**Background**

Surveyors, inspectors and small film crews carry their own equipment to the site on foot. They need a folding quadcopter with a stabilised camera that comes out of a case, flies within a minute and packs away again without tools. Some also fly a small sensor or lamp of their own.

**Goals**

- Hover for 27 minutes without a payload, on about 150 W.
- Weigh 1,000 g ready to fly, without a payload.
- Carry a payload of 100 g outside the body, clear of the rotors and not under the craft. Payloads bolt on with two M2.5 screws 12 mm apart.
- Take steady 4K pictures from straight down to 30° above the horizon, at both ends with the craft tilted by 10°.
- Fold by hand into a case pocket of 350 x 300 x 150 mm, propellers attached. In flight the arms must stay open against the motors' full torque.
- Change the battery by hand, without tools. A battery that isn't fully home must show it.
- Hold position by satellite and, near the ground, by sight.

**Constraints**

- 5,000 craft a year.
- Outdoor use in dry weather, with dust and grass about.
- It stands on flat ground on its own legs, and the camera must not touch the ground at power-up or landing.
- A USB-C port for service and a microSD card (15 x 11 x 1 mm) must be reachable from outside.
- The maker is a plastics moulder and light-metal shop. Its moulds open in one line with a few side slides, so deep closed hollows are out. Final assembly is by hand, with screwdrivers, adhesive and a soldering iron.

# The design

Heights are above the floor unless stated.

**1. What the brief asks of the lift**

- Energy: 150 W x 0.45 h = 67.5 Wh.
- Hover thrust at 1,000 g: 9.81 N / 4 = 2.45 N a rotor. At 9,000 rpm against 6,300 in hover it is 2.45 x (9,000/6,300)² = 5 N, which sizes arms and hinges.
- Each motor's reaction, 0.10 N m at its peak, tries to swing its arm.

**2. Rotors of 210 mm, and so arms that fold**

Ideal hover power at 1,000 g is 53 W with 210 mm propellers and 62 W with 178 mm ones. Losses multiply that difference by about 2.6, so the smaller ones would add some 25 W and miss the 150 W.

The motors stand 310 mm apart in front, 272 mm behind and 270 mm fore and aft. Open, the craft covers 520 x 480 mm, so fixed arms can't meet the pocket. The blades fold too, on steel pins in an aluminium hub.

Each motor is a direct-drive outrunner with a 22 mm stator. Hover takes 0.044 N m, and the motor gives 0.06 lasting and 0.10 for 10 s. Shaft power is 0.044 x 660 rad/s x 4 = 116 W; about 22 W of motor losses and the electronics bring it to 150 W.

**3. Two pairs of arms that must pass each other**

The front arms fold 112° rearward about upright pins. With upright rear pins as well, the rear arm's top, at about 62 mm, would strike the front arm's underside, at about 57 mm where they cross. Folding the rear arms under the belly would put them into the payload rail. So the rear pins lean 9° forward: over its 116° swing the rear motor drops 36 mm and the arm passes under the front one. Rear arms fold first.

**4. Holding an arm open without a catch**

A separate lock needs a second hand action on each arm. Instead, a spring in each hinge presses a sliding cam on a fixed one. Near the open stop the ramp rises 3.4 mm a radian, so 79 N x 3.4 mm = 0.27 N m holds the arm, 2.7 times the motor's peak reaction. Each rotor turns so that its reaction presses its arm open. About 0.4 N m should start a fold, roughly 3 N at the motor; grease friction makes this an estimate to be tested.

The root fittings are die-cast A380 with bored seats, the cams hardened stainless steel and the bushes bronze.

**5. A frame that carries everything**

Load-bearing shells lose because they must be notched to their joint at all four hinges, just where the arms' loads enter. One PA6-GF30 moulding therefore carries hinges, battery, gimbal and boards. It is a channel open below, tied by six straps, and each strap lies under a window for the upper mould half. The PC-ABS shells are 1.4 mm skins.

The arms are hollow PA6-GF30 with 1.4 mm walls, cored from the root. A tapered tongue on the fitting is bonded and screwed into that hollow.

**6. Battery from behind**

Four cells of 3.85 V and 4.8 Ah hold 74 Wh, so 27 minutes on 150 W use 91% of them. They lie flat in a lidded tray 42 mm wide and 36 mm high, with 3.4 mm to swell. The pack slides in with 0.3 mm of play a side. Two sprung latches hold it, and a spring plunger should push it back out by 3.7 mm if they haven't caught. Its cap forms the craft's tail.

**7. Camera under the nose**

Hung under the belly, the same gimbal would need legs at least 35 mm longer. Under an overhanging nose its pitch axis lies 28 mm above the floor, and the hood's rim swings at 22.8 mm.

Pitch runs from 105° down to 45° up, and the controller stops 2° short. That leaves 13° at each end of the view to cancel tilt. The three bought direct-drive motors give 3 mN m lasting. A camera of about 30 g balanced to 0.5 mm needs 0.15 mN m.

Four dampers of 0.5 N/mm under 88 g give √(2,000 / 0.088) / 2π = 24 Hz, far below the rotors' 105 Hz in hover. Two posts catch the damper plate after 1.8 mm.

**8. Payload beside the body**

Two Ø6 tubes and a Ø5 cross bar hang on four inserts in the lower shell. Only 9.8 mm remains under the bar, so payloads stand on its ends, on two M2.5 holes 12 mm apart, outside the rotors' discs.

**9. Boards, sensors and leads**

- The power board lies on top, the flight board below it, and a small gimbal board on the damper plate. A fan blows between them, and a die-cast belly plate cools the 6 W video module.
- Two nose, two side and two downward cameras, two range finders and a satellite receiver hold position. The compass sits in the left rear leg, over 120 mm from the cells.
- Three motor wires and two lamp wires run inside each arm and leave it beside the hinge in a free loop. Folding pushes 25 mm of each into the body. The gimbal's leads pass through its hollow motor shafts.
- USB-C and the card slot open on the right side.

**Making**

- Injection moulding: shells, frame, arms, legs, blades, gimbal housings and battery case. 5,000 a year repays the tools. Most walls get 0.6 to 1° of draft.
- Die casting in A380: root fittings, belly plate, rail clamps and struts, with 3° of draft on most bosses and cores, then drilled or bored.
- Turning: motor bases, bells and shafts, hinge pins and bushes. The cams are turned, then milled.
- Laser cutting: damper plate and yaw arm; the arm is also bent.
- Bought: motor windings and magnets, gimbal motors, bearings, cells, cameras, sensors, fan, dampers and screws.

**Assembly and service**

1. Build the motors, legs, arms, hinge fittings, gimbal and battery on the bench.
2. Put ejector, battery plug, fan and flight board on the frame.
3. Set each fitting in its fork; add pin, fixed cam and retaining screw, then the arm.
4. Lower the power board and solder the arms' wires from above.
5. Fit dampers and plate, bring up the lower shell, then hang the gimbal and thread its leads.
6. Close the upper shell, add belly plate and rail, then propellers and battery.

Changing an arm takes a soldering iron.

**Check against the brief**

| Target | Verdict |
|---|---|
| 27 min on 150 W | Missed: at 1,090 g the hover takes about 138 W x 1.09^1.5 + 12 W = 169 W, so 74 Wh last 26 minutes at most. Back at 1,000 g it takes 138 W + 12 W = 150 W, and 27 minutes take 91% of the rated energy; to be tested |
| 1,000 g | Missed: the parts add up to about 1,090 g, 294 g of it cells. Before the moulds are released, 90 g must come out of the other 796 g, first from frame, shells and rail. Whether these thin parts can spare that much is still open, and the stiffness that this costs must be worked out again. The model doesn't have this cut yet: it still shows the parts at about 1,090 g |
| 100 g payload, two M2.5 at 12 mm | Size met for payloads up to 30 x 40 x 56 mm on a foot 9 mm high, though most must be unscrewed before folding: packing without tools then needs a quick release, which isn't in the model yet. Hover at 1,190 g takes 0.044 x 1.19 = 0.052 N m on average against 0.06 lasting, but the nearest motor takes more; its heat and the rail's strength must be worked out, flight time tested |
| View straight down to 30° up, craft tilted 10° | Range met, with 13° at each end; steadiness to be tested |
| Pocket 350 x 300 x 150 mm | Met: about 310 x 260 x 135 mm |
| Arms stay open | Met by calculation: 0.27 against 0.10 N m |
| Battery by hand, shows if not home | By hand: met, with up to about 13 N on each latch, friction included. That the plunger's 8 to 14 N overcome the plug's friction and open a visible gap: to be tested |
| Position hold | To be tested |
| Camera clear of flat ground | 5 mm at level roll, about 3 mm with the plate on its posts. Rolled 31°, the hood reaches 26.4 mm below its axis: 1.6 mm remain at power-up, none on the posts. So the controller must level the camera below 0.5 m, to be tested, and a landing without it needs closer roll stops or longer legs |
| USB-C and card | Met: openings of 13 x 7 mm for the plug and 16 x 3.25 mm for the card |
| In the air within a minute | To be timed, satellite fix included |

Weak spots that stay open:

- On gravel or grass the camera must not be pitched down before take-off.
- The arms have no positive lock, and the gimbal has no transport clamp; one must be added before release.
- Motors and hinges are unsealed, so the craft is for dry weather. How they bear dust and grass isn't shown; a run in both must decide on filters and seals.
- A 5 N pull on one rear rotor should move it by about 0.9 mm. That estimate, and the airframe's resonances against 105 to 150 Hz, need a bench test.

design.py (build123d, millimetres) builds the pieces and their assembly, and ends with product, the parts list, where each made piece names the folder of its shop programs. Its other words: bodies: what moves as one, the first standing still; joins: how the copies of a body hold; joints: a tree, each at 0 in the pose drawn; stops: copies that meet at the end of a range; followers: pushed along until they touch; springs: their two ends; cables: drawn only; order: each copy with the way it comes from, and how far; show: about six seconds of the product at work; yearly: how many are made in a year; spec: the ratings, loads, sizes and flows of such a product; drives: what moves each axis; tools: tool points with their payload; balances: it walks, flies, swims or balances; tolerances: datums, sizes and fits that matter, by piece. Part 1 of 5:

FILE: design.py
import functools
import math

from build123d import *

# Folding camera quadcopter. The nose points to -y and the craft's left side is +x.

# ---- Axes
DATUM_Z = 5  # heights count from a datum this far above the floor; the legs are longer by as much, so that the camera's hood swings clear of the ground
FRONT_HINGE, FRONT_MOTOR = (39, -66, 53.5), (155, -135, 69)  # middle of the hinge, top of the pod
REAR_HINGE, REAR_MOTOR = (34, 37, 50), (136, 135, 57)
REAR_TILT = 9  # the rear hinge leans forward, so that its arm dips under the front one
FRONT_FOLD, REAR_FOLD = 112, 116  # until the arms lie along the body and the rails
BLADE_SWING = 108  # until a blade's neck meets the hub
ROTOR_ANGLES = (12, 12, 4, 27)  # front left, front right, rear left, rear right
ROTOR_HANDS = (1, -1, -1, 1)  # 1 turns anticlockwise from above; each motor's reaction presses its arm open
PITCH_Y, PITCH_Z = -146, 23
YAW_Y = -138
YAW_STOP, ROLL_STOP, PITCH_STOPS = 25, 35, (-105, 45)  # the view runs from 90 down to 30 up, with 15 more each way to cancel the craft's tilt

# ---- Draft of the moulded and die-cast pieces
DRAFT, LEAST_DRAFT, SHUT_OFF, CAST_DRAFT = 1, 0.6, 3, 3

# ---- Body. Rows: y, then half-width and height of the side crease, of the deck's edge, the crown's height, the belly's edge, and how far its bevel cuts in
BODY_ROWS = [(-164, 31, 60, 25, 62, 63, 28, 30, 0), (-150, 31.5, 63.8, 24, 69.5, 71, 29.5, 26.5, 0), (-138, 32.5, 63.8, 22.5, 74.5, 76.5, 31, 24, 0),
             (-122, 33.5, 63.8, 21, 79.5, 82, 31.5, 22, 0), (-100, 34.5, 63.8, 20, 83, 85.5, 31.5, 20, 1), (-75, 35.5, 63.8, 19.5, 84.5, 87, 31.5, 19, 2),
             (-45, 36, 63.8, 20, 83.5, 86, 31, 18.5, 2), (-10, 36, 63.8, 20.5, 81, 83, 30, 18.5, 2), (20, 34.5, 63.8, 21, 77.5, 79.5, 27.5, 21.5, 2),
             (45, 31, 63.8, 21.5, 74.5, 76, 25.5, 24, 1.5), (70, 26.5, 63, 22, 71.5, 73, 24, 26, 1), (92, 25, 62, 22, 69, 70.5, 23.5, 27, 0.8), (116, 23.5, 61, 21, 66, 67.5, 22.5, 28, 0.5)]
BODY_STEP, BEVEL_H, BEVEL_SHARE = 10, 9.5, 0.55
NOSE_PLAN = [(0, -160.5, 30), (24, -156, 5), (30.5, -149, 4), (46, -112, 0), (46, 130, 0)]  # x, y, blend
NOSE_ROWS = [(16, 22), (64, 0), (112, 22)]  # z, how far the nose stands back
TAIL_ROWS = [(15, 94.5), (42, 97.5), (63, 114), (95, 110)]  # z, y of the tail's end
WALL = 1.4
SEAM_Z, TAIL_Y, TAIL_GAP = 63, 55, 1.5
BAY_Z, BAY_Y, BAY_HALF = 50, -108, 25.5
CHEEK = [(-147, BAY_Z), (-142, 44), (-132.5, 37), (-127.5, 29), (-119, 20)]  # y, z of the cheek's edge, behind the gimbal's swing
EYE, EYE_ANGLE, EYE_D, EYE_CRADLE = (27, -150, SEAM_Z), 34, 11, 1.6
SIDE_EYE, SIDE_EYE_ANGLE, STALK_D, STALK_L, STALK_BORE = (39, 33, 31.5), 52, 9, 15, 4
LENS_D, LENS_L, BEZEL_D, BEZEL_L = 7, 6, 9.5, 1.5
PANEL = [(13.5, -12, 3), (11.5, 26, 3)]  # x, y, blend
PANEL_SINK, PANEL_RISE = 0.4, 0.7
DECK_GROOVE_Y, DECK_GROOVE = 36, (22, 1.6)
KEYPAD, KEYPAD_SIZE, KEYPAD_SLOPE = (0, 85, 69), (28, 23, 0.6), -6
KEYPAD_SLOT_Y, KEYPAD_SLOT = 92, (25, 2.6)  # the keypad passes edgewise, on its plugged-in ribbon, and then covers the slot
VENT_YS, VENT_X = (24, 29, 34, 39, 44, 49), 11
USB_Y, USB_SIZE, CARD_AT, CARD_SIZE = -83.5, (13, 7), (-23.3, -72), (13.8, 15, 3)
RANGERS, RANGER_Z, RANGER_D, RANGER_L = [(6.3, 12), (-6.3, 12)], 20.2, 10, 7  # well behind the payload's bar
# The round socket of a front arm, and the fairing that leads the body's side into it
SOCKET_R, SOCKET_Z, SOCKET_EDGE, SCOOP_R, BROW_H, ARM_GAP = 9.5, 36.2, 2.6, 8.2, 0.7, 0.4
FAIRING, FAIRING_LEAN = [(33.5, -88), (39.9, -75.6), (36, -66), (26, -66), (26, -88)], 4.3
FRONT_NOTCH, REAR_NOTCH = (-46, -33, 44.6), (16.5, 50.5, 37.4)  # y where a notch's floor and its top end, or where it starts and ends; z of its floor
FLANK, FLANK_TOP = [(36.5, -12), (29.8, 17)], 57.5  # the flat along which a rear arm folds
PEG_YS = (-128, -100, -24, 12)  # ribs of the upper shell that stand in the lower one

# ---- Frame and what it carries
PACK_HALF, PACK_Z0, PACK_Z1, PACK_Y0, PACK_Y1, PACK_R, PACK_WALL = 21, 30, 66, -44, 89.6, 3, 1
PLAY, BOND = 0.3, 0.25  # room at each side of what slides, and across what is bonded
HEAD_ROOM = 0.5  # over the battery: the play, and the lid's glue line
TUNNEL_IN, TUNNEL_OUT, TUNNEL_END = PACK_HALF + PLAY, 22.9, TAIL_Y - 0.5
TUNNEL_FLOOR, DECK_Z, DECK_Y = PACK_Z0 - PLAY - WALL, PACK_Z1 + HEAD_ROOM, -37
TUNNEL_TOP, PACK_Z = DECK_Z + WALL, (PACK_Z0 + PACK_Z1) / 2
LID_Z, PACK_FRONT, BULKHEAD_T = PACK_Z1 - PACK_R, 1.5, 1.5
OVER_PUSH = 1.3  # past its latches: 0.3 of their play, and 0.25 of scatter each in frame, tray, lid and latch
STOP_Y = PACK_Y0 - OVER_PUSH
EJECTOR_Z, EJECTOR_D, EJECTOR_L, EJECTOR_PIN, EJECTOR_STROKE = 46, 6, 20, 3.5, 5
ROOF_Z0, ROOF_Z1, ROOF_RIB = 50.5, 52, (-144, 61)  # y of a rib's tip, z of its root
ROOF_PLAN, BACK_WALL_T, BACK_WALL_Z = [(0, -155, 12), (17, -152, 2), (27.5, -144, 2), (29.3, BAY_Y + 1.6, 0)], 1.6, 24
SHELF_Z, SHELF_PLAN = 64, [(22, -100), (27, -92), (30, -74), (30, -58), (27, -45), (27, -6), (30, -2), (30, 8), (27, 12), (27, 22), (22, 25)]
# The frame is open below. Straps join its two walls, each under a window through which the upper half of the mould comes down: y from and to, z of the strap's top
BAY_SHELF_Z, LEAD_STRAP_Z = 41.4, 57.5
STRAPS = [((-99.6, -91), BAY_SHELF_Z), ((-87, -77), LEAD_STRAP_Z), ((-53.5, -44.5), BAY_SHELF_Z), *((ys, PACK_Z0 - PLAY) for ys in ((-44.4, -38), (-13, -8), (35.5, 45.5)))]
WALL_WINDOWS = [((-54.5, 53), (13, 14)), ((-25.5, 49), (17, 20))]  # (y, z), size: one for a front arm's leads, one for air
PILOT_D, BOSS_D, CLEAR_D = 1.75, 5, 2.4  # for the 2.2 thread-forming screws
COVER_SCREWS, COVER_Z, EAR_T = [(16.5, 17.5), (-16.5, 17.5)], 70.2, 1.6  # driven from below, with the battery out
BELLY_SCREWS, BELLY_POST_TOP = [(x, y) for x in (24.5, -24.5) for y in (-97, -52, -14)], 36
TAIL_SEAT, TAIL_SEAT_T, TAIL_PILOT = (0, sum(STRAPS[-1][0]) / 2, 24), 1.5, 5  # a screw ties the last strap to the lower shell, which braces the tunnel between the rear hinges
SIDE_SCREW_SHARE, SIDE_SCREW_Z, SHELL_TAB = 0.64, 51.5, (5.4, 3.6)  # along the fairing, and square to it: through the lower shell into a tab of the upper one
PLATE_HALF, PLATE_Y0, PLATE_Y1, PLATE_Z, PLATE_T, PLATE_R, SEAT_HALF, SEAT_Z = 29.5, -102, -8, 17.5, 1.2, 5, 27.5, 21
PEDESTAL_H, FIN_H, FIN_T, FIN_XS = 2.5, 1.8, 1.2, (-19, -8, 8, 19)
VIDEO_Y, VIDEO_SIZE, VIDEO_H, VIDEO_HOLES = -81, 32, 6.5, 25.5
DOWN_CAMERA_YS = (-57, -18)
FAN_Z, FAN_SIZE, FAN_T, FAN_HOLES = 37, 25, 7, 20
PLUG_Z, PLUG_SCREW, PLUG_EAR, BLADE_L, BLADE_LEAD_IN = 57, (13.5, -5), 1.5, 6.5, 0.6
SOCKET_L, CONTACT_Y = 7, 1.8  # latched, the blades' full thickness reaches 2.5 past the contacts; 1.5 at the worst scatter
BOARD_T = 1.6
POWER_AT, POWER_SIZE, POWER_HOLES = (0, -59, 71.5), (48, 82), (40.5, 75)
FLIGHT_AT, FLIGHT_SIZE, FLIGHT_HOLES = (0, -72, 30.5), (41, 50), (35, 44)
GIMBAL_BOARD_AT, GIMBAL_BOARD_SIZE, GIMBAL_BOARD_HOLES = (0, -120.5, 65), (39, 36), (33, 30)
TAB_BOARD_Y, PACK_BOARD_Y, PACK_BOARD_SIZE = -31.5, -34.1, (38, 32)
# Where the leads meet the boards, in each board's own coordinates
PHASE_PITCH, PHASE_PADS, LAMP_PADS = 4.6, [(11, -23), (-11, -23), (11, 25), (-11, 25)], [(2, -20.6), (-2, -20.6), (2, 35), (-2, 35)]
SUPPLY_PADS, POWER_SOCKETS = [(3.6, 1), (-3.6, 1)], {"flight": (7, -36), "video": (-8, -36)}
FLIGHT_SOCKETS = {"power": (5, -20.5), "fan": (-8, -20.5), "gimbal": (16.5, -12), "battery": (16.5, 8), "inertial": (7.5, 13.5), "satellite": (-7.5, 13.5),
                  "video": (0, 21), "ranger 1": (9, 21), "ranger 2": (-9, 21), "compass": (9, 14.5)}
BELLY_SOCKETS = ("video", "ranger 1", "ranger 2", "compass")  # under the board, where a finger reaches them through the belly
GIMBAL_SOCKETS = {"yaw": (15.6, 0), "roll": (-5.7, -14.1), "pitch": (5.7, -14.1), "camera": (-15.6, -0.5), "flight": (5, 14.1)}
LAMP_LEADS = [(-2.1, 2.9), (-2.1, -2.9)]
CELL_PADS = [(15.3, -12.5), (-15.8, -9.2), (15.8, -1.6), (-15.8, 6), (15.3, 12.5)]  # pins from the tab board to the battery board, from the cells' minus up to their plus
OUTLET_PADS, KEYPAD_SOCKET, SENSOR_PADS = [(4, 9.5), (-4, 9.5), (0, 13.9)], (12.7, -7.4), (-15.5, 13.9)
GROMMET_D, GROMMET_WEB, FRONT_LEAD, REAR_LEAD = 4.6, 1.5, (PHASE_PADS[0][0], -82, LEAD_STRAP_Z - WALL / 2), (26.4, 3, SHELF_Z - WALL / 2)
GNSS_Y, GNSS_SCREW_X, IMU_Y, BAROMETER_Y = 1, 15, 24, -8
CELL_SIZE, CELL_Y0, TAPE_T = (39.2, 117, 7.6), -29, 0.2
CELL_ZS = [PACK_Z0 + PACK_WALL + TAPE_T + (k + 0.5) * CELL_SIZE[2] for k in range(4)]
TAB_X, TAB_W, TAB_T, TAB_FOLD, TAB_SLOT = 7.5, 10, 0.2, 4.6, (11, 1.2)  # each tab passes its own slot, and is folded flat on a land and soldered
TAB_SLOTS = [(s * TAB_X, z - PACK_Z) for z in CELL_ZS for s in (1, -1)]
SENSOR_AT, SENSOR_SIZE, INSULATOR_SIZE = (-4, 25), (4, 8, 0.5), (26, 30, 1)
CELLS_TOP = PACK_Z0 + PACK_WALL + TAPE_T + 4 * CELL_SIZE[2]
SWELL_ROOM = PACK_Z1 - PACK_WALL - CELLS_TOP  # 11% of the stack
LATCH_X, LATCH_Y, LATCH_TRAVEL, LATCH_TOP = 15, 61, 2.8, 71.1
LATCH_BODY, LATCH_HALF, LATCH_TONGUE, LATCH_BARB, KNOB_W, KNOB_TOP, KEEPER_T = (-8, 3.5), 2.6, (-3, 2), 2.4, 5, 8.6, 2.8  # from the knob, outward
KEEPER_Y, TONGUE_LIFT, GUIDE_T, SPRING_POST = TUNNEL_END - KEEPER_T, 2.4, 1.2, 1  # the keepers stand on the tunnel's roof, in one piece with the plug's seat
# 6.7 N shut and 9.7 pressed, against 3.7 of friction under the ejector's 12.4
LATCH_SPRING_L, LATCH_SPRING_D, LATCH_SPRING_WIRE, LATCH_SPRING_FREE, LATCH_SPRING_COILS = 15.3, 3, 0.45, 21.5, 20

# ---- Hinge, about the middle of its barrel; the arm leaves along +x and the pin's head is on +z
BARREL_HALF, BARREL_FOOT, BARREL_EDGE, HEEL_R, HEEL_ANGLE, NECK_X = 7.5, -8.5, 0.8, 5.7, 125, 7  # the foot is longer, for the fixed cam's journal
# The tongue is a tapered I-beam that fills the arm's mouth; x counts from the barrel's shoulder
TONGUE_W, TONGUE_H, TONGUE_L, TONGUE_R, TONGUE_SLOPE, TONGUE_TAPER, TONGUE_FLANGE, TONGUE_WEB = 11.9, 12, 18, 1.4, 5, 2, 1.7, 2
ROOT_SCREW_X, ROOT_WASHER, LEAD_SLOT, SLEEVE_X, SLEEVE_SIZE = 10.5, (2.7, 8, 0.8), (7.6, 6), 13.3, (4.4, 6.6, 4.5)
PIN_D, PIN_HEAD_D, PIN_HEAD_H, PIN_END = 4, 7, 1, -12.5
LUG_R, THICK_LUG_R, THIN_LUG, THICK_LUG, WEB_HALF, WEB_T = 5, 7.5, (8, 10.5), (-14.5, -9), 5.2, 2
JOURNAL_D, JOURNAL_DEPTH, SPRING_BORE, SPRING_SEAT, LEAD_IN = 9, 4.7, 8.4, 6, 0.3
KEYWAY_W, KEYWAY_SPAN, KEYWAY_END = 2.5, 8.8, -1  # the span lies between the centres of its round ends
BUSH_D, BUSH_FLANGE_D = 5.7, 8
CAM_FACE, CAM_FLANGE, CAM_FLANGE_D, CAM_FLATS = -4.5, (-14, -11), 11.5, 9.2
# Each cam has two lobes with helical flanks, gentle by the crest and steep below it; slopes in mm a radian. The spring's 79 N hold an open arm with 0.27 N m,
#   and 0.4 starts it folding against the grease's friction; let go anywhere short of the crest, it swings open again.
GENTLE, STEEP, CREST_ANGLE, TRACK_BORE = 1.1, 3.4, 60, 6
LOBE_TOP, LOBE_H, RIDGE_TOP, RIDGE_H = 44, 1.9, 8, 1.9  # degrees of gentle flank, and height, on the fixed and on the sliding cam
SLIDER_T, SLIDER_D, SLIDER_BORE = 1, 7.4, 4.1
RIDGE_SUNK = math.radians(GENTLE * (LOBE_TOP + RIDGE_TOP) + STEEP * (CREST_ANGLE - LOBE_TOP - RIDGE_TOP))
SLIDER_Z = CAM_FACE - RIDGE_SUNK + RIDGE_H
SPRING_L, SPRING_D, SPRING_WIRE, SPRING_FREE, SPRING_COILS = SPRING_SEAT - SLIDER_Z - SLIDER_T, 8.1, 1.4, 10.9, 3  # ends closed and ground
HINGE_CAP_D, HINGE_CAP_NECK, HINGE_CAP_H, SLOT_W, SLOT_DEPTH = 10.5, 5, 1.2, 1, 0.6
# The faceted cover of a rear hinge: a point and the outward direction of each facet, with z up the hinge and x outward
COVER_FOOT, COVER_TOP, COVER_WALL = 8.6, HINGE_CAP_NECK - CAM_FLANGE[0], 1.2
COVER_FACETS = [((0, 0, COVER_TOP), (0, 0, 1)), ((0.5, -14, COVER_FOOT), (-0.2, -1, 0.03)), ((0.5, -14, COVER_FOOT), (0.45, -0.9, 0.03)), ((10.5, -9, COVER_FOOT), (1, 0.05, 0.03)),
                ((9.5, 9, COVER_FOOT), (0.7, 0.7, 0.03)), ((0, 13.5, COVER_FOOT), (0, 1, 0.03)), ((-8, 0, COVER_FOOT), (-1, 0, 0.03)),
                ((7.5, 5, COVER_TOP), (0.55, -0.15, 0.8)), ((7.5, 5, COVER_TOP), (0.9, 0.1, 0.4))]
COVER_NOTCH = [(25.5, 22.3), (34.5, 19.9), (45, 19.9), (45, 49.7), (25.5, 49.7)]  # in the upper shell

# ---- Arms
ARM_W, ARM_EDGE, FRONT_ROOT, REAR_ROOT, ROOT_CAP_T, SKIRT_X = 15, 3, (-7.5, 13), (-7.6, 7.6), 1.2, 2  # underside and top at the hinge
POD_D, POD_H, POD_NECK, POD_BLEND, POD_EDGE, POD_ROOM, POD_DECK = 30.5, 14, (30, 12, 12.4), 10, 1.5, 27, 4.6
# One core hollows each arm from its root; the front one rises, so that its pod stands at that angle in the mould
ARM_WALL, CORE_RISE, CORE_END, LEAD_WAY, POD_DRAFT = 1.4, 3.5, 16.5, (7, 4.6), 4.2
LIMITER, LIMITER_FLANGE, LEG_PILOT = (2.7, 4), (6, 0.6), 5.5
GUARD = [(-20, -0.5), (-15, -0.5), (-15, 2), (-17, 2), (-20, 0.4)]  # x, z from the pod's top
PLUG_FROM_POD, PLUG_D, PLUG_STEM, PLUG_DEPTH = 26.5, 8.5, 4, 2.2
STUD_FROM_POD, STUD_D, STUD_H, BUMPER_FROM_POD = 39, 4.2, 1.8, 42
LEG_TOP_X, LEG_LEAN, LEG_D, LEG_WALL, FOOT_D, FOOT_H, FOOT_STEM, LEG_FLANGE_T, LEG_SCREW_Y, LEG_SINK = 3.5, 10.5, 12, 1.3, 8.8, 2.5, 6.4, 1.6, 11.2, 1
LIGHT, LIGHT_W = [(10.3, -11.4), (12, -11.4), (11.7, -13), (13, -13), (13, -14.1), (14.5, -14.1), (14.5, -15), (9.4, -25), (7.3, -25)], 3.4  # x, z from the pod's top
REFLECTOR_ANGLE, REFLECTOR_DROP, REFLECTOR_SIZE, REFLECTOR_SINK = -37, 7.3, (3.2, 10, 0.8), 0.6
ANTENNA_SIZE, COMPASS_SIZE, STRIP_Z = (0.8, 40), (1.6, 14), 5  # strips in the front legs, and in the foot of the left rear one, 130 mm from the cells and 45 under the motor
LAMP_AT, LAMP_SIZE, THIN_BOARD_T = (8.6, 0, -9.4), (7.5, 10), 1

# ---- Motor and propeller, z from the pod's top
CAN_D, CAN_Z0, CAN_Z1, CAN_EDGE, SEAT_D, SEAT_TOP = 28, 2.2, 16, 1.5, 18.6, 17.3
BASE_D, BASE_T = 28.8, 1.4
SPIGOT_D, SPIGOT_H, MOTOR_PCD, LEAD_HOLE_D = 21, 2, 16, 3.6
BELL_VENT_D, BELL_VENT_PCD, BEARING_PLAY = 3, 14, 0.02
TUBE_D, TUBE_TOP, STATOR_D, STATOR_Z, STATOR_H, TEETH, POLES = 10, 12.5, 22, 3.4, 9, 12, 14
RING_D, RING_H, CEILING, WAVE_H = 26.3, 11.6, 14.2, 0.4
SHAFT_D, SHAFT_Z0, SHAFT_Z1, COLLAR_D, BEARING_D, BEARING_W, SHIM_T = 3, -3.8, 18.2, 4.2, 8, 4, 0.2
BALL_D, BALL_PCD = 1.6, 5.5  # bearing 693ZZ
PILOT_DIA, PILOT_TOP, KEY_DEPTH, SHAFT_GRIP, SHAFT_PLAY = 5, 24, 1.3, 0.024, 0.01
HAND_PIN_AT, HAND_PIN_L, HAND_PIN_DEPTH = (4.7, 1.8), 3, 1.8
HUB_H, HUB_W, HUB_CORE, HUB_SLOT, PIVOT_R, PIVOT_D, PIVOT_L = 7, 7, 7.8, 3.5, 7.5, 2, 8
CAP_D, CAP_H, CAP_HOLE = 14, 2.7, 3.2
CAP_SCREW_D, CAP_SCREW_L, CAP_SCREW_HEAD = 3, 8, 6.72  # ISO 10642
EYE_R, EYE_FLAT, EYE_T = 3.3, 2.8, 2.8
FELT_SIZE = (2.2, 5, 1)  # squeezed by 30%: it holds a folded blade, and lets a turning one straighten
BLADE_Z = SEAT_TOP + (HUB_H - HUB_SLOT + EYE_T) / 2
# Rows: x from the pivot, leading edge, trailing edge, pitch angle, thickness; 210 mm across, about 115 mm of pitch; the edges are blunt
BLADE_ROWS = [(1.5, 2.2, -2.2, 0, 2.6), (6, 2.4, -2.4, 0, 2.6), (14, 4.5, -6, 13, 2.4), (28, 7.5, -11.5, 20, 2.1), (45, 7.3, -11.5, 19, 1.7),
              (65, 5.8, -9.2, 14.5, 1.45), (85, 3.4, -7.2, 11.5, 1.25), (94, 1.2, -6.2, 10.5, 1.15), (97.5, -1.5, -5.4, 10, 1.1)]
BLADE_STATIONS = [BLADE_ROWS[0][0] + (BLADE_ROWS[-1][0] - BLADE_ROWS[0][0]) * k / 24 for k in range(25)]

# ---- Gimbal
GIMBAL_MOTOR_D, GIMBAL_MOTOR_L, GIMBAL_PCD, GIMBAL_PILOT, GIMBAL_BORE = 18, 9.5, 11, 6, 3.6
SHEET_T, BEND_R, YAW_ARM_W, YOKE_T, YOKE_HALF, HEAD_SINK = 2, 2, 11, 2, 6, 1
DAMPER_Y, DAMPER_GRID, DAMPER_H, DAMPER_D, DAMPER_NECK, DAMPER_BORE = -128, (30, 30), 5, 8.5, 5, 2.8
BUMP_STOP, BUMP_GAP = (13.5, -132), 1.8  # two posts catch the damper plate in a landing
YAW_TOP = ROOF_Z1 + DAMPER_H
ROLL_Y = -117  # the roll motor's back
YAW_ARM = (ROLL_Y - YAW_Y, PITCH_Z - (YAW_TOP - GIMBAL_MOTOR_L))
CAMERA_HALF, CHEEK_T, CHEEK_R, CAMERA_TOP, CAMERA_FLOOR, HOOD_JOINT, HOOD_RIM, LENS_DROP = 14.5, 2, 13, 7, -12.5, -10, -22, -3
HOOD_RAKE = 3  # the rim leans back to its lower lip
PITCH_LUG, PITCH_LUG_R, PITCH_LUG_L = (53, 67), (9.6, 12.4), 2.7  # degrees up from the camera's back
CAMERA_BACK, CAMERA_WALL, LENS_SEAT = 12.5, 1.2, HOOD_RIM + 10
PITCH_WEIGHT, PITCH_WEIGHT_Z, ROLL_WEIGHT, ROLL_WEIGHT_X = (22, 9, 5), 0.3, (14, 5.5), -23.8  # brass, which balances the camera on its axes
PITCH_X = CAMERA_HALF + CHEEK_T
DRUM_X, DRUM_END, DRUM_D, DRUM_WALL, DRUM_EDGE = PITCH_X + 0.5, 29.7, 20.6, 1, 2
SPOT_D, SPOT_L, SPOTS = 6, 7, [(22.5, -16.5, -9), (-24, -19, 0)]  # mouths of the lamps, from the pitch axis
LAMP_WAY_X = -22.6
IDLER_D, IDLER_W, IDLER_X, IDLER_BOSS, IDLER_PIN_L = 7, 3, -18.2, 2, 8  # bearing 683

# ---- Rail
RAIL_FRONT, RAIL_Z, RAIL_SPLAY, RAIL_L, RAIL_D, RAIL_BOLT = (35.4, -126.7), 14, 18.5, 91.5, 6, 3.5
CROSS_D, CROSS_Y, CROSS_Z, CROSS_HALF = 5, -37.5, 7.3, 65
# Two M2.5 holes near each end of the bar: the payload stands beside the body on a foot 9 high, up to 30 wide, 40 long and 56 high, out of the downward cameras' view
PAYLOAD_XS = (41, 53)
STRUT_BOLT, STRUT_BOW, STRUT_W, STRUT_T, STRUT_TOP = (26, -3.5), (47, -14.5), 5, 5, 4  # the bow is a point of the strut's arc
KNUCKLE_HALF, LUG_W, LUG_XS, EYELET_D = 4.5, 7.8, (60.5, 68.5), 7
CLAMP_SLEEVE, CLAMP_BOLT, CLAMP_TAB, CLAMP_TURN = (-2.5, 12), (-10.5, 8.5), (1.5, 4.5), 23  # in the rail's coordinates; the head turns out, round the gimbal's swing
# A point and the outward direction of each facet of the clamp's head; the first carries a screw
CLAMP_FACETS = [((4.6, -19.5, 7), (0.7, -0.6, 0.35)), ((6.5, -10, 9), (0.8, 0.1, 0.6)), ((0, -18, 16.5), (0.2, 0.05, 1)), ((0, -7, 14), (0.4, 0.8, 0.5)),
                ((0, 0, -4.1), (0.15, -0.2, -1)), ((7, -15, 6), (1, 0.15, -0.2)), ((0, -25, 0), (0.1, -1, -0.3)), ((0, 2, 0), (0.5, 0.85, 0))]
INSERT_D, INSERT_L, INSERT_BOSSES = 3.5, 4, (10, 10, 5.5, 5.5)

ADD, CUT, KEEP = Mode.ADD, Mode.SUBTRACT, Mode.INTERSECT
FOOTED = (Align.CENTER, Align.CENTER, Align.MIN)
UP, DOWN, LEFT, RIGHT, FORE, AFT = (0, 0, 1), (0, 0, -1), (1, 0, 0), (-1, 0, 0), (0, -1, 0), (0, 1, 0)
SIDES = (1, -1)


# ---- Places
def facing(point, way):
    return Location(Plane(point, z_dir=way))


def spot(place, *point):
    return tuple((place * Pos(*point)).position)


def along(place, way):
    return tuple((place * Pos(*way)).position - place.position)


def grid(size, x=0, y=0):
    return [(x + i * size[0] / 2, y + j * size[1] / 2) for i in SIDES for j in SIDES]


def ring(d, count, start=0):
    return [(d / 2 * math.cos(a), d / 2 * math.sin(a)) for a in (math.radians(start + 360 * k / count) for k in range(count))]


def lean(depth, angle=DRAFT):
    return depth * math.tan(math.radians(angle))


def mitred(points, inset):
    """The corners of an anticlockwise polygon whose sides are moved inward."""
    points = [Vector(p) for p in points]
    ways = [(b - a).normalized() for a, b in zip(points, points[1:] + points[:1])]
    inward = [Vector(-w.Y, w.X) for w in ways]
    return [p + (inward[k - 1] + inward[k]) * inset / (1 + inward[k - 1].dot(inward[k])) for k, p in enumerate(points)]


class Corner:
    """One arm: its frames at the hinge and at the pod."""

    def __init__(self, side, front):
        hinge, motor = (FRONT_HINGE, FRONT_MOTOR) if front else (REAR_HINGE, REAR_MOTOR)
        dx, dy = motor[0] - hinge[0], motor[1] - hinge[1]
        self.side, self.front, self.fold = side, front, FRONT_FOLD if front else REAR_FOLD
        self.length, self.rise, self.height = math.hypot(dx, dy), motor[2] - hinge[2], motor[2]
        self.heading = math.degrees(math.atan2(dy, side * dx))
        tilt = 0 if front else REAR_TILT
        self.swing = math.degrees(math.atan2(dy / math.cos(math.radians(tilt)), side * dx))
        self.arm = Pos(side * hinge[0], *hinge[1:]) * Rot(0, 0, self.heading)
        self.lean = Pos(self.arm.position) * Rot(tilt, 0, 0)
        self.hinge = self.lean * Rot(0, 0, self.swing) * Rot(0 if front else 180, 0, 0)
        self.cam = self.hinge * Rot(0, 0, side * CREST_ANGLE)
        self.tongue = self.hinge * TONGUE
        self.pod = self.arm * Pos(self.length, 0, self.rise)
        self.leg = Pos(LEG_TOP_X, 0, -POD_H) * Rot(0, LEG_LEAN, 0)
        self.leg_length = (DATUM_Z + self.height - POD_H) / math.cos(math.radians(LEG_LEAN)) - FOOT_H - 0.5


def fairing_at(z, inset=0):
    drop = SEAM_Z + 1 - z
    return [Vector(p.X - lean(drop, FAIRING_LEAN), p.Y + lean(drop), z) for p in mitred(FAIRING, inset)]


def side_screw(side):
    (start, end, *_), (above, *_) = ([Vector(side * p.X, p.Y, p.Z) for p in fairing_at(z)] for z in (SIDE_SCREW_Z, SEAM_Z))
    return Location(Plane(start + (end - start) * SIDE_SCREW_SHARE, end - start, (end - start).cross(above - start) * side))


TONGUE = Pos(NECK_X, 0, 0) * Rot(0, -TONGUE_SLOPE, 0)
BODY = Pos(0, 0, DATUM_Z)
CORNERS = [Corner(side, front) for front in (True, False) for side in SIDES]
FRONT, REAR = CORNERS[0], CORNERS[2]
ROTORS = [Pos(c.pod.position) * Rot(0, 0, a) for c, a in zip(CORNERS, ROTOR_ANGLES)]
BLADES = [[r * Rot(0, 0, a) * Pos(PIVOT_R, 0, BLADE_Z) for a in (0, 180)] for r in ROTORS]
EYES = [Pos(s * EYE[0], *EYE[1:]) * Rot(0, 0, s * EYE_ANGLE) * Rot(90, 0, 0) for s in SIDES]
SIDE_EYES = [Pos(s * SIDE_EYE[0], *SIDE_EYE[1:]) * Rot(0, 0, s * SIDE_EYE_ANGLE) * Rot(90, 0, 0) for s in SIDES]
SIDE_SCREWS = [side_screw(s) for s in SIDES]
TAIL_SCREW = facing(TAIL_SEAT, DOWN) * Pos(0, 0, TAIL_SEAT_T)
RAILS = [Pos(s * RAIL_FRONT[0], RAIL_FRONT[1], RAIL_Z) * Rot(0, 0, -s * RAIL_SPLAY) for s in SIDES]
# The rail hangs on four inserts in the lower shell
INSERTS = [*(r * facing((s * CLAMP_BOLT[0], CLAMP_BOLT[1], CLAMP_TAB[1]), DOWN) for s, r in zip(SIDES, RAILS)), *(facing((s * STRUT_BOLT[0], STRUT_BOLT[1], RAIL_Z + STRUT_TOP), DOWN) for s in SIDES)]
CAMERA = Pos(0, PITCH_Y, PITCH_Z)
YAW_MOTOR = Pos(0, YAW_Y, YAW_TOP) * Rot(180, 0, 0)
ROLL_MOTOR = Pos(0, ROLL_Y, PITCH_Z) * Rot(90, 0, 0)
PITCH_MOTOR = Pos(PITCH_X + GIMBAL_MOTOR_L, PITCH_Y, PITCH_Z) * Rot(0, -90, 0) * Rot(0, 0, 180)
GIMBAL_HOLES = ring(GIMBAL_PCD, 3, 90)
# Air passes down through the bell, the stator, the base and the pod; one of the base's holes takes the leads
BELL_VENTS, BASE_VENTS = ring(BELL_VENT_PCD, 2, 60) + ring(BELL_VENT_PCD, 2, 120), ring(MOTOR_PCD, 3, 60)
GROMMETS = [Pos(s * x, y, z) for x, y, z in (FRONT_LEAD, REAR_LEAD) for s in SIDES]
HAND_PINS = {hand: [(s * HAND_PIN_AT[0], s * hand * HAND_PIN_AT[1]) for s in SIDES] for hand in SIDES}
KEYPAD_PLACE = Pos(KEYPAD) * Rot(KEYPAD_SLOPE, 0, 0)
PACK_BOARD, TAB_BOARD = (Pos(0, y, PACK_Z) * Rot(90, 0, 0) for y in (PACK_BOARD_Y, TAB_BOARD_Y))
REFLECTORS = {s: Rot(0, 0, s * REFLECTOR_ANGLE) * Location(Plane((POD_D / 2 - REFLECTOR_SINK, 0, -REFLECTOR_DROP), AFT, LEFT)) for s in SIDES}


# ---- Features
def rod(points, way, d, length, mode=ADD):
    with Locations(*[facing(p, way) for p in points]):
        Cylinder(d / 2, length, align=FOOTED, mode=mode)


def block(xs, ys, zs, mode=ADD):
    with Locations((min(xs), min(ys), min(zs))):
        Box(*(abs(a - b) for a, b in (xs, ys, zs)), align=Align.MIN, mode=mode)


def blocks(xs, ys, zs, mode=ADD):
    """A block on the left and its twin on the right."""
    for s in SIDES:
        block([s * x for x in xs], ys, zs, mode)


def post(points, way, d, length, mode=ADD, angle=DRAFT):
    """A boss or a cored hole, which narrows this way; with a negative angle it widens."""
    with Locations(*[facing(p, way) for p in points]):
        Cone(d / 2, d / 2 - lean(length, angle), length, align=FOOTED, mode=mode)


def drawn(sketch, way, length, mode=ADD, angle=DRAFT):
    """Extrudes a sketch with draft."""
    face = sketch.faces()[0]
    end = Face(face.outer_wire().offset_2d(-lean(length, angle), Kind.INTERSECTION))
    loft([face, Pos(Vector(way) * length) * end], ruled=True, mode=mode)


def rib(xs, ys, zs, mode=ADD, angle=LEAST_DRAFT, axis=2):
    """A block with draft: it has its full size at the first value along the axis, and narrows toward the second."""
    spans = [xs, ys, zs]
    (start, end), us, vs = (spans[(axis + k) % 3] for k in range(3))
    plane, ends = (Plane.YZ, Plane.ZX, Plane.XY)[axis], []
    for at, less in ((start, 0), (end, lean(abs(end - start), angle))):
        (u0, u1), (v0, v1) = ((min(span) + less, max(span) - less) for span in (us, vs))
        ends.append(flat([(u0, v0), (u1, v0), (u1, v1), (u0, v1)], plane.offset(at)))
    loft(ends, ruled=True, mode=mode)


def ribs(xs, ys, zs, mode=ADD, angle=LEAST_DRAFT, axis=2):
    """A rib on the left and its twin on the right."""
    for s in SIDES:
        rib([s * x for x in xs], ys, zs, mode, angle, axis)


def faceted(facets, xs, ys, zs, inset=0):
    """A block that is cut back to facets, each given by a point and its outward direction."""
    with BuildPart() as part:
        block(xs, ys, zs)
        for point, way in facets:
            split(bisect_by=Plane(point, z_dir=way).offset(-inset), keep=Keep.BOTTOM)
    return part.part


def twinned(solid):
    with BuildPart() as part:
        add(solid)
        mirror(about=Plane.YZ)
    return part.part


def both(points):
    return [(s * p[0], *p[1:]) for p in points for s in SIDES]


def at_z(points, z):
    return [(*p, z) for p in points]


def flat(points, plane=Plane.XY):
    with BuildSketch(plane) as sketch:
        Polygon(*points, align=None)
    return sketch.sketch


def handed(points, side, z=0):
    return flat([(side * x, y) for x, y in points][::side], Plane.XY.offset(z))


def pad(size, radius, plane=Plane.XY):
    with BuildSketch(plane) as sketch:
        RectangleRounded(*size, radius)
    return sketch.sketch


def turn(profile, mode=ADD):
    """Revolves a profile of (radius, z) about z."""
    revolve(flat(profile, Plane.XZ), Axis.Z, mode=mode)


def lead_in(point, way, d, mode=CUT):
    """A chamfer at the mouth of a bore that runs this way."""
    with Locations(facing(point, way)):
        Cone(d / 2 + LEAD_IN, d / 2, LEAD_IN, align=FOOTED, mode=mode)


def sector(radii, angles, plane):
    """A four-cornered patch between two radii and two angles."""
    return flat([ring(2 * radii[i], 1, angles[j])[0] for i, j in ((0, 0), (1, 0), (1, 1), (0, 1))], plane)


def sleeve(bore, d, length):
    with BuildPart() as part:
        turn([(bore / 2, 0), (d / 2, 0), (d / 2, length), (bore / 2, length)])
    return part.part


def smooth(rows, x):
    """The row at x, on curves through the given rows that never overshoot them."""
    k = max(0, min(len(rows) - 2, sum(r[0] <= x for r in rows) - 1))
    step = rows[k + 1][0] - rows[k][0]
    t, out = (x - rows[k][0]) / step, []
    for i in range(1, len(rows[0])):
        rates = [(b[i] - a[i]) / (b[0] - a[0]) for a, b in zip(rows, rows[1:])]
        slopes = [rates[0], *(2 * p * q / (p + q) if p * q > 0 else 0 for p, q in zip(rates, rates[1:])), rates[-1]]
        out.append((1 + 2 * t) * (1 - t) ** 2 * rows[k][i] + t * (1 - t) ** 2 * step * slopes[k] + t * t * (3 - 2 * t) * rows[k + 1][i] + t * t * (t - 1) * step * slopes[k + 1])
    return out


def outline(half, plane, inset=0):
    """A face that is symmetric about u = 0, from the corners (u, v, blend) of one half, anticlockwise."""
    corners = [*half, *((-u, v, r) for u, v, r in reversed(half) if u)]
    points, ends = mitred([(u, v) for u, v, _ in corners], inset), []
    for k, p in enumerate(points):
        ends.append([p + (q - p).normalized() * min(corners[k][2], 0.45 * (q - p).length) for q in (points[k - 1], points[(k + 1) % len(points)])])
    edges = []
    for k, p in enumerate(points):
        if corners[k][2]:
            edges.append(Edge.make_bezier(ends[k][0], p, ends[k][1]))
        edges.append(Edge.make_line(ends[k][1], ends[(k + 1) % len(points)][0]))
    return plane * Face(Wire(edges))


# ---- Body
@functools.cache
def skin(inset=0):
    """The whole body as one solid; with an inset, the room inside it."""
    sections = []
    for y in range(BODY_ROWS[0][0], BODY_ROWS[-1][0] + 1, BODY_STEP):
        side_x, side_z, deck_x, deck_z, crown, belly_x, belly_z, bevel = smooth(BODY_ROWS, y)
        half = [(belly_x - bevel, belly_z, 2), (belly_x + BEVEL_SHARE * (side_x - belly_x), belly_z + BEVEL_H, 1), (side_x, side_z, 0.8), (deck_x, deck_z, 2), (0, crown + 0.3 * (crown - deck_z), 30)]
        sections.append(outline(half, Plane.XZ.offset(-y), inset))
    with BuildPart() as part:
        loft(sections)
        loft([outline([(x, y + back * (y < 0), r) for x, y, r in NOSE_PLAN], Plane.XY.offset(z), inset) for z, back in NOSE_ROWS], mode=KEEP)
        loft([outline([(45, -170, 0), (45, y - 45, 0), (20.5, y - 1.5, 5), (0, y + 0.5, 30)], Plane.XY.offset(z), 1.2 * inset) for z, y in TAIL_ROWS], ruled=True, mode=KEEP)
    return part.part


@functools.cache
def hull():
    with BuildPart() as part:
        add(skin())
        add(skin(WALL), mode=CUT)
    return part.part


def eye_pads(root, tip):
    # Each nose camera lies in a cradle on the seam, half in either shell
    half, back = EYE_D / 2 + WALL, BEZEL_L + EYE_CRADLE
    with BuildPart() as part:
        rib((-half, half), (-6, back), (tip, root), angle=-LEAST_DRAFT)
    return twinned(Pos(*EYE[:2], 0) * Rot(0, 0, EYE_ANGLE) * part.part)


def eye_holes():
    with BuildPart() as part:
        for eye in EYES:
            seat = spot(eye, 0, 0, -BEZEL_L)
            rod([seat], along(eye, UP), EYE_D, 10)
            rod([seat], along(eye, DOWN), LENS_D + BOND, LENS_L)
    return part.part


def beside_arm(x):
    """In plan, just ahead of the open left front arm."""
    return spot(FRONT.arm, x, -ARM_W / 2 - ARM_GAP, 0)[:2]


def arm_relief():
    """Where the upper shell's edge stands clear of the front arms and their lugs."""
    folded = lambda x: spot(FRONT.arm * Rot(0, 0, FRONT_FOLD), x, ARM_W / 2 + ARM_GAP, 0)[:2]
    with BuildPart() as part:
        extrude(flat([beside_arm(0), beside_arm(14), (48, folded(40)[1]), folded(40), folded(0)], Plane.XY.offset(SEAM_Z - 1)), FRONT_HINGE[2] + FRONT_ROOT[1] + 2 - SEAM_Z, dir=UP)
        block((27, FRONT_HINGE[0]), (FRONT_HINGE[1] - THICK_LUG_R - ARM_GAP, FRONT_HINGE[1] + SOCKET_R + 1), (SEAM_Z - 1, SHELF_Z + PLAY))
    return twinned(part.part)


def scoops():
    with BuildPart() as part:
        post(both([(*FRONT_HINGE[:2], SEAM_Z)]), UP, 2 * SCOOP_R, 20, angle=-DRAFT)
    return part.part


def shell_tabs():
    # Each lies against the inside of a fairing
    screw, (width, thick), grow = SIDE_SCREWS[0], SHELL_TAB, lean(20, LEAST_DRAFT)
    with BuildPart() as tab:
        rib((-width / 2 - grow, width / 2 + grow), (-3, WALL + thick + grow), (SIDE_SCREW_Z + 20, SIDE_SCREW_Z - 3))
    with BuildPart() as part:
        add(Location(Plane((*spot(screw, 0, 0, 0)[:2], 0), along(screw, LEFT), UP)) * tab.part)
        split(bisect_by=Plane(screw).offset(-WALL), keep=Keep.BOTTOM)
    return twinned(part.part)


def upper_moulding():
    brow_r = SOCKET_R + lean(SEAM_Z - SOCKET_Z)
    with BuildPart() as part:
        add(hull())
        with BuildPart(mode=Mode.PRIVATE) as brows:
            post([(*FRONT_HINGE[:2], SEAM_Z)], UP, 2 * brow_r, 20, angle=-DRAFT)
            add(Pos(BROW_H, 0, BROW_H) * skin(), mode=KEEP)
            with BuildPart(mode=Mode.PRIVATE) as roof:
                extrude(flat(FAIRING, Plane.XY.offset(SEAM_Z)), WALL, dir=UP)
                block((20, smooth(BODY_ROWS, FAIRING[0][1])[0] - WALL / 2), (-100, FRONT_HINGE[1]), (SEAM_Z, SEAM_Z + WALL), CUT)
            add(roof.part)
        add(twinned(brows.part))
        block((-50, 50), (-170, TAIL_Y), (SEAM_Z, 95), KEEP)
        with BuildPart(mode=Mode.PRIVATE) as inside:
            post(at_z(COVER_SCREWS, COVER_Z), UP, BOSS_D, 12, angle=-DRAFT)
            add(eye_pads(SEAM_Z + 12, SEAM_Z))
            for y in PEG_YS:
                side = smooth(BODY_ROWS, y)[0]
                ribs((side - WALL - 2.4, side - WALL - 2 * PLAY), (y - 0.5, y + 0.5), (SEAM_Z, SEAM_Z - 2.5))
                ribs((side - WALL - 2.4, side), (y - 0.5, y + 0.5), (SEAM_Z, SEAM_Z + 8), angle=-LEAST_DRAFT)
            add(shell_tabs())
            add(skin(WALL / 2), mode=KEEP)
        add(inside.part)
        add(split(shell_tabs(), Plane.XY.offset(SEAM_Z + WALL / 2), Keep.BOTTOM, Mode.PRIVATE))
        rod(at_z(COVER_SCREWS, COVER_Z), UP, PILOT_D, 5.2, CUT)
        add(eye_holes(), mode=CUT)
        add(arm_relief(), mode=CUT)
        add(scoops(), mode=CUT)
        for s in SIDES:
            extrude(handed(COVER_NOTCH, s, SEAM_Z), 20, dir=UP, mode=CUT)
        with BuildPart(mode=Mode.PRIVATE) as recess:
            extrude(outline(PANEL, Plane.XY.offset(72), -0.6), 20)
            extrude(pad(DECK_GROOVE, 0.7, Plane((0, DECK_GROOVE_Y, 72))), 20)
            add(Pos(0, 0, -PANEL_SINK) * skin(), mode=CUT)
        add(recess.part, mode=CUT)
        extrude(outline(PANEL, Plane.XY.offset(72), 2), 20, mode=CUT)
    return part.part


def side_drilled(moulding, d, depth):
    with BuildPart() as part:
        add(moulding)
        for screw in SIDE_SCREWS:
            rod([spot(screw, 0, 0, 0.5)], along(screw, DOWN), d, depth + 1, CUT)
    return part.part


def make_upper_shell():
    return side_drilled(upper_moulding(), PILOT_D, WALL + SHELL_TAB[1])


def make_top_panel():
    """The satellite receiver's window. Its slots lead the outside pressure through a foam block to the barometer on that receiver."""
    with BuildPart() as part:
        extrude(outline(PANEL, Plane.XY.offset(72)), 20)
        add(Pos(0, 0, PANEL_RISE) * skin(), mode=KEEP)
        add(Pos(0, 0, -PANEL_SINK) * skin(), mode=CUT)
        with Locations((0, PANEL[0][1] + 3.5, 82)), GridLocations(2.6, 0, 8, 1):
            Box(1.2, 4, 10, mode=CUT)
    return part.part

@functools.cache
def lower_body(inset=0):
    """The skin with the heat plate's seat, the front arms' sockets and the rear arms' flats."""
    height, (front_x, front_y), (rear_x, rear_y) = SEAM_Z + 1 - SOCKET_Z, *FLANK
    with BuildPart() as socket:
        with BuildSketch(Plane((*FRONT_HINGE[:2], SOCKET_Z + inset)), mode=Mode.PRIVATE) as plan:
            Circle(SOCKET_R - inset)
            Rectangle(12, 2 * (SOCKET_R - inset), align=(Align.MAX, Align.CENTER))
        drawn(plan.sketch, UP, height, angle=-DRAFT)
        fillet(socket.edges().group_by(Axis.Z)[0].sort_by(Axis.X)[1:], SOCKET_EDGE - inset)
        loft([Face(Wire.make_polygon(fairing_at(z, inset))) for z in (SOCKET_Z + SOCKET_EDGE + inset, SEAM_Z + 1)], ruled=True)
    with BuildPart() as flank:
        plan = [(p.X, p.Y) for p in mitred([(front_x, front_y), (45, front_y), (45, rear_y), (rear_x, rear_y)], -inset)]
        drawn(flat(plan, Plane.XY.offset(FLANK_TOP + inset)), DOWN, 45, angle=-DRAFT)
    with BuildPart() as part:
        add(skin(inset))
        seat = pad((2 * (SEAT_HALF - inset), PLATE_Y1 - PLATE_Y0 - 2 * inset), PLATE_R - inset, Plane((0, (PLATE_Y0 + PLATE_Y1) / 2, PLATE_Z + inset)))
        drawn(seat, UP, 5, angle=-SHUT_OFF)
        add(twinned(socket.part))
        add(twinned(flank.part), mode=CUT)
    return part.part


def bay_opening():
    """Under the chin and ahead of the cheeks."""
    with BuildPart() as part:
        with BuildSketch(Plane.YZ):
            with BuildLine():
                Spline(*CHEEK)
                Polyline(CHEEK[-1], (CHEEK[-1][0], 0), (-180, 0), (-180, BAY_Z), CHEEK[0])
            make_face()
        extrude(amount=60, both=True)
        block((-BAY_HALF, BAY_HALF), (-140, BAY_Y), (0, BACK_WALL_Z))
    return part.part


def hinge_notches():
    """Open to the seam, so that the lower shell goes on with the arms in place."""
    (floor_y, top_y, front_z), (start, end, rear_z) = FRONT_NOTCH, REAR_NOTCH
    stalk = SIDE_EYES[0]
    with BuildPart() as part:
        extrude(flat([(-90, front_z), (floor_y, front_z), (top_y, SEAM_Z + 1), (-90, SEAM_Z + 1)], Plane.YZ.offset(28)), 40, dir=LEFT)
        split(bisect_by=Plane((*beside_arm(0), front_z), z_dir=along(FRONT.arm, (0, 1, lean(1)))))
        rib((24, 68), (start, end), (rear_z, SEAM_Z + 1), angle=-DRAFT)
        with BuildSketch(Plane(stalk)):  # the side camera's stalk lies in this cradle
            Circle((STALK_D + BOND) / 2)
            Rectangle(STALK_D + BOND, 10, align=(Align.CENTER, Align.MIN))
        extrude(amount=-STALK_L - 2)
    return twinned(part.part)


def side_ports():
    # The service port and the card's slot, on the right
    with BuildPart() as part:
        extrude(pad(USB_SIZE, 2.5, Plane((-30, USB_Y, FLIGHT_AT[2] + 3.2), AFT, RIGHT)), 40)
        extrude(pad((CARD_SIZE[1] + 1, CARD_SIZE[2] + BOND), 0.3, Plane((-26, CARD_AT[1], SEAT_Z + CARD_SIZE[2] / 2), AFT, RIGHT)), 40)
    return part.part


def ranger_seats():
    with BuildPart() as part:
        post(at_z(RANGERS, RANGER_Z), UP, RANGER_D + BOND, 8, angle=-LEAST_DRAFT)
    return part.part


def tail_seat():
    with BuildPart() as part:
        post([TAIL_SEAT], UP, BOSS_D + 0.6, 3, angle=-LEAST_DRAFT)
    return part.part


def lower_moulding():
    with BuildPart() as cradle:
        rib((-STALK_D / 2 - WALL, STALK_D / 2 + WALL), (0, STALK_L), (SIDE_EYE[2], 20), angle=-LEAST_DRAFT)
    with BuildPart() as part:
        add(lower_body())
        add(lower_body(WALL), mode=CUT)
        with BuildPart(mode=Mode.PRIVATE) as inside:
            add(eye_pads(BAY_Z - 8, SEAM_Z))
            ribs((TUNNEL_OUT + PLAY, 34), (TAIL_Y - 3.3, TAIL_Y - 1.5), (24, SEAM_Z))  # close the gap beside the battery
            post(at_z(BELLY_SCREWS, SEAT_Z), DOWN, BOSS_D + 1, 3, angle=-DRAFT)
            for y in (CARD_AT[1] - 5, CARD_AT[1] + 5):
                block((-SEAT_HALF - 1, -20), (y - 0.6, y + 0.6), (PLATE_Z, SEAT_Z))
            add(twinned(Pos(*SIDE_EYE[:2], 0) * Rot(0, 0, SIDE_EYE_ANGLE) * cradle.part))
            add(lower_body(WALL / 2), mode=KEEP)
        add(inside.part)
        block((-60, 60), (-170, TAIL_Y), (0, SEAM_Z), KEEP)
        add(bay_opening(), mode=CUT)
        extrude(pad((42, PLATE_Y1 - PLATE_Y0 - 6), 3, Plane((0, (PLATE_Y0 + PLATE_Y1) / 2, PLATE_Z))), 6, mode=CUT)
        rod(at_z(BELLY_SCREWS, PLATE_Z), UP, CLEAR_D + 0.2, 6, CUT)
        rod(at_z(BELLY_SCREWS, SEAT_Z), UP, BOSS_D + 0.6, 1.5, CUT)
        # Bosses of the tail screw, of the rail's inserts and of the range finders
        post([TAIL_SCREW.position], UP, BOSS_D + 2.6, TAIL_SEAT_T + 0.5, angle=-LEAST_DRAFT)
        add(tail_seat(), mode=CUT)
        rod([TAIL_SEAT], DOWN, CLEAR_D + 0.2, TAIL_SEAT_T, CUT)
        for place, height in zip(INSERTS, INSERT_BOSSES):
            post([spot(place, 0, 0, 0)], UP, EYELET_D, height, angle=-LEAST_DRAFT)
            rod([spot(place, 0, 0, 0)], UP, INSERT_D, INSERT_L, CUT)
            post([spot(place, 0, 0, -INSERT_L)], UP, INSERT_D, height - INSERT_L + 1, CUT, -DRAFT)
        rod(at_z(RANGERS, RANGER_Z - 1.2), UP, RANGER_D + 3, 4.5)
        add(ranger_seats(), mode=CUT)
        rod(at_z(RANGERS, RANGER_Z), DOWN, RANGER_D - 1.5, 3, CUT)
        for cutter in (eye_holes(), hinge_notches(), side_ports()):
            add(cutter, mode=CUT)
        # Air outlets, and holes for the driver of the cover screws
        for y in VENT_YS:
            blocks((VENT_X - 7, VENT_X + 7), (y - 1.2, y + 1.2), (10, 30), CUT)
        rod(at_z(COVER_SCREWS, 10), UP, BOSS_D, 20, CUT)
    return part.part


def make_lower_shell():
    return side_drilled(lower_moulding(), CLEAR_D, WALL)


def make_stalk():
    """Holds a side camera out beyond the rear hinge; z from its mouth."""
    r, seat = STALK_D / 2, (LENS_D + 0.1) / 2
    with BuildPart() as part:
        turn([(STALK_BORE / 2, -STALK_L), (r, -STALK_L), (r, -0.3), (r - 0.3, 0), (seat, 0), (seat, -LENS_L), (STALK_BORE / 2, -LENS_L)])
    return part.part


def fork(corner):
    # The two lugs and the ribbed web of a left hinge; the web's faces are the arm's stops
    flip, wall = 1 if corner.front else -1, TUNNEL_OUT - corner.lean.position.X
    relief, root, flare = math.radians(corner.fold / 2 - (180 - HEEL_ANGLE)), wall - 0.5, lean(-wall)
    ridge = -HEEL_R / math.cos(relief)
    edge = ridge - WEB_HALF * math.tan(relief)
    face = [spot(Rot(0, 0, corner.swing + flip * corner.fold / 2), x, y, 0)[:2] for x, y in ((edge, -WEB_HALF), (ridge, 0), (edge, WEB_HALF))]
    level = lambda z: Plane.XY.offset(flip * z)
    with BuildPart() as part:
        extrude(flat([(root, face[0][1] - flare), *face, (root, face[-1][1] + flare)], level(THICK_LUG[0])), THIN_LUG[1] - THICK_LUG[0], dir=(0, 0, flip))
        rod([(0, 0, flip * THICK_LUG[1])], (0, 0, flip), 2 * (HEEL_R + 0.4), THIN_LUG[0] - THICK_LUG[1], CUT)
        for zs in ((-8.5, -1.5), (0.5, 7.5)):
            rib((0, wall), (face[0][1] + WEB_T, face[-1][1] - WEB_T), [flip * z for z in zs], CUT, DRAFT, axis=0)
        for r, (low, high) in ((THICK_LUG_R, THICK_LUG), (LUG_R, THIN_LUG)):
            with BuildSketch(level(low)):
                Circle(r)
                Polygon((0, r), (root, r + flare), (root, -r - flare), (0, -r), align=None)
            extrude(amount=high - low, dir=(0, 0, flip))
    return corner.lean * part.part


def cam_pocket(corner):
    # Keys the fixed cam's flange; its ends have the draft that a leaning hinge needs
    depth = CAM_FLANGE[1] - THICK_LUG[0] + 1
    with BuildPart() as part:
        post([(0, 0, CAM_FLANGE[1])], DOWN, CAM_FLANGE_D + PLAY, depth, angle=-REAR_TILT - LEAST_DRAFT)
        rib((-CAM_FLATS / 2 - 0.05, CAM_FLATS / 2 + 0.05), (-10, 10), (CAM_FLANGE[1], CAM_FLANGE[1] - depth), KEEP, -SHUT_OFF)
    return corner.cam * part.part


def strap_wells(half, sink):
    """The room over each strap, down to this far under its top."""
    with BuildPart() as part:
        for (start, end), z in STRAPS:
            flare = lean(80 - z, SHUT_OFF)
            low = [(start, z - sink), (end, z - sink)] * (sink > 0)
            extrude(flat([*low, (end, z), (end + flare, 80), (start - flare, 80), (start, z)], Plane.YZ), half, both=True)
    return part.part


def wall_windows():
    with BuildPart() as part:
        for at, size in WALL_WINDOWS:
            extrude(pad(size, 3, Plane((TUNNEL_IN - 0.5, *at), AFT, LEFT)), 2.5)
    return part.part
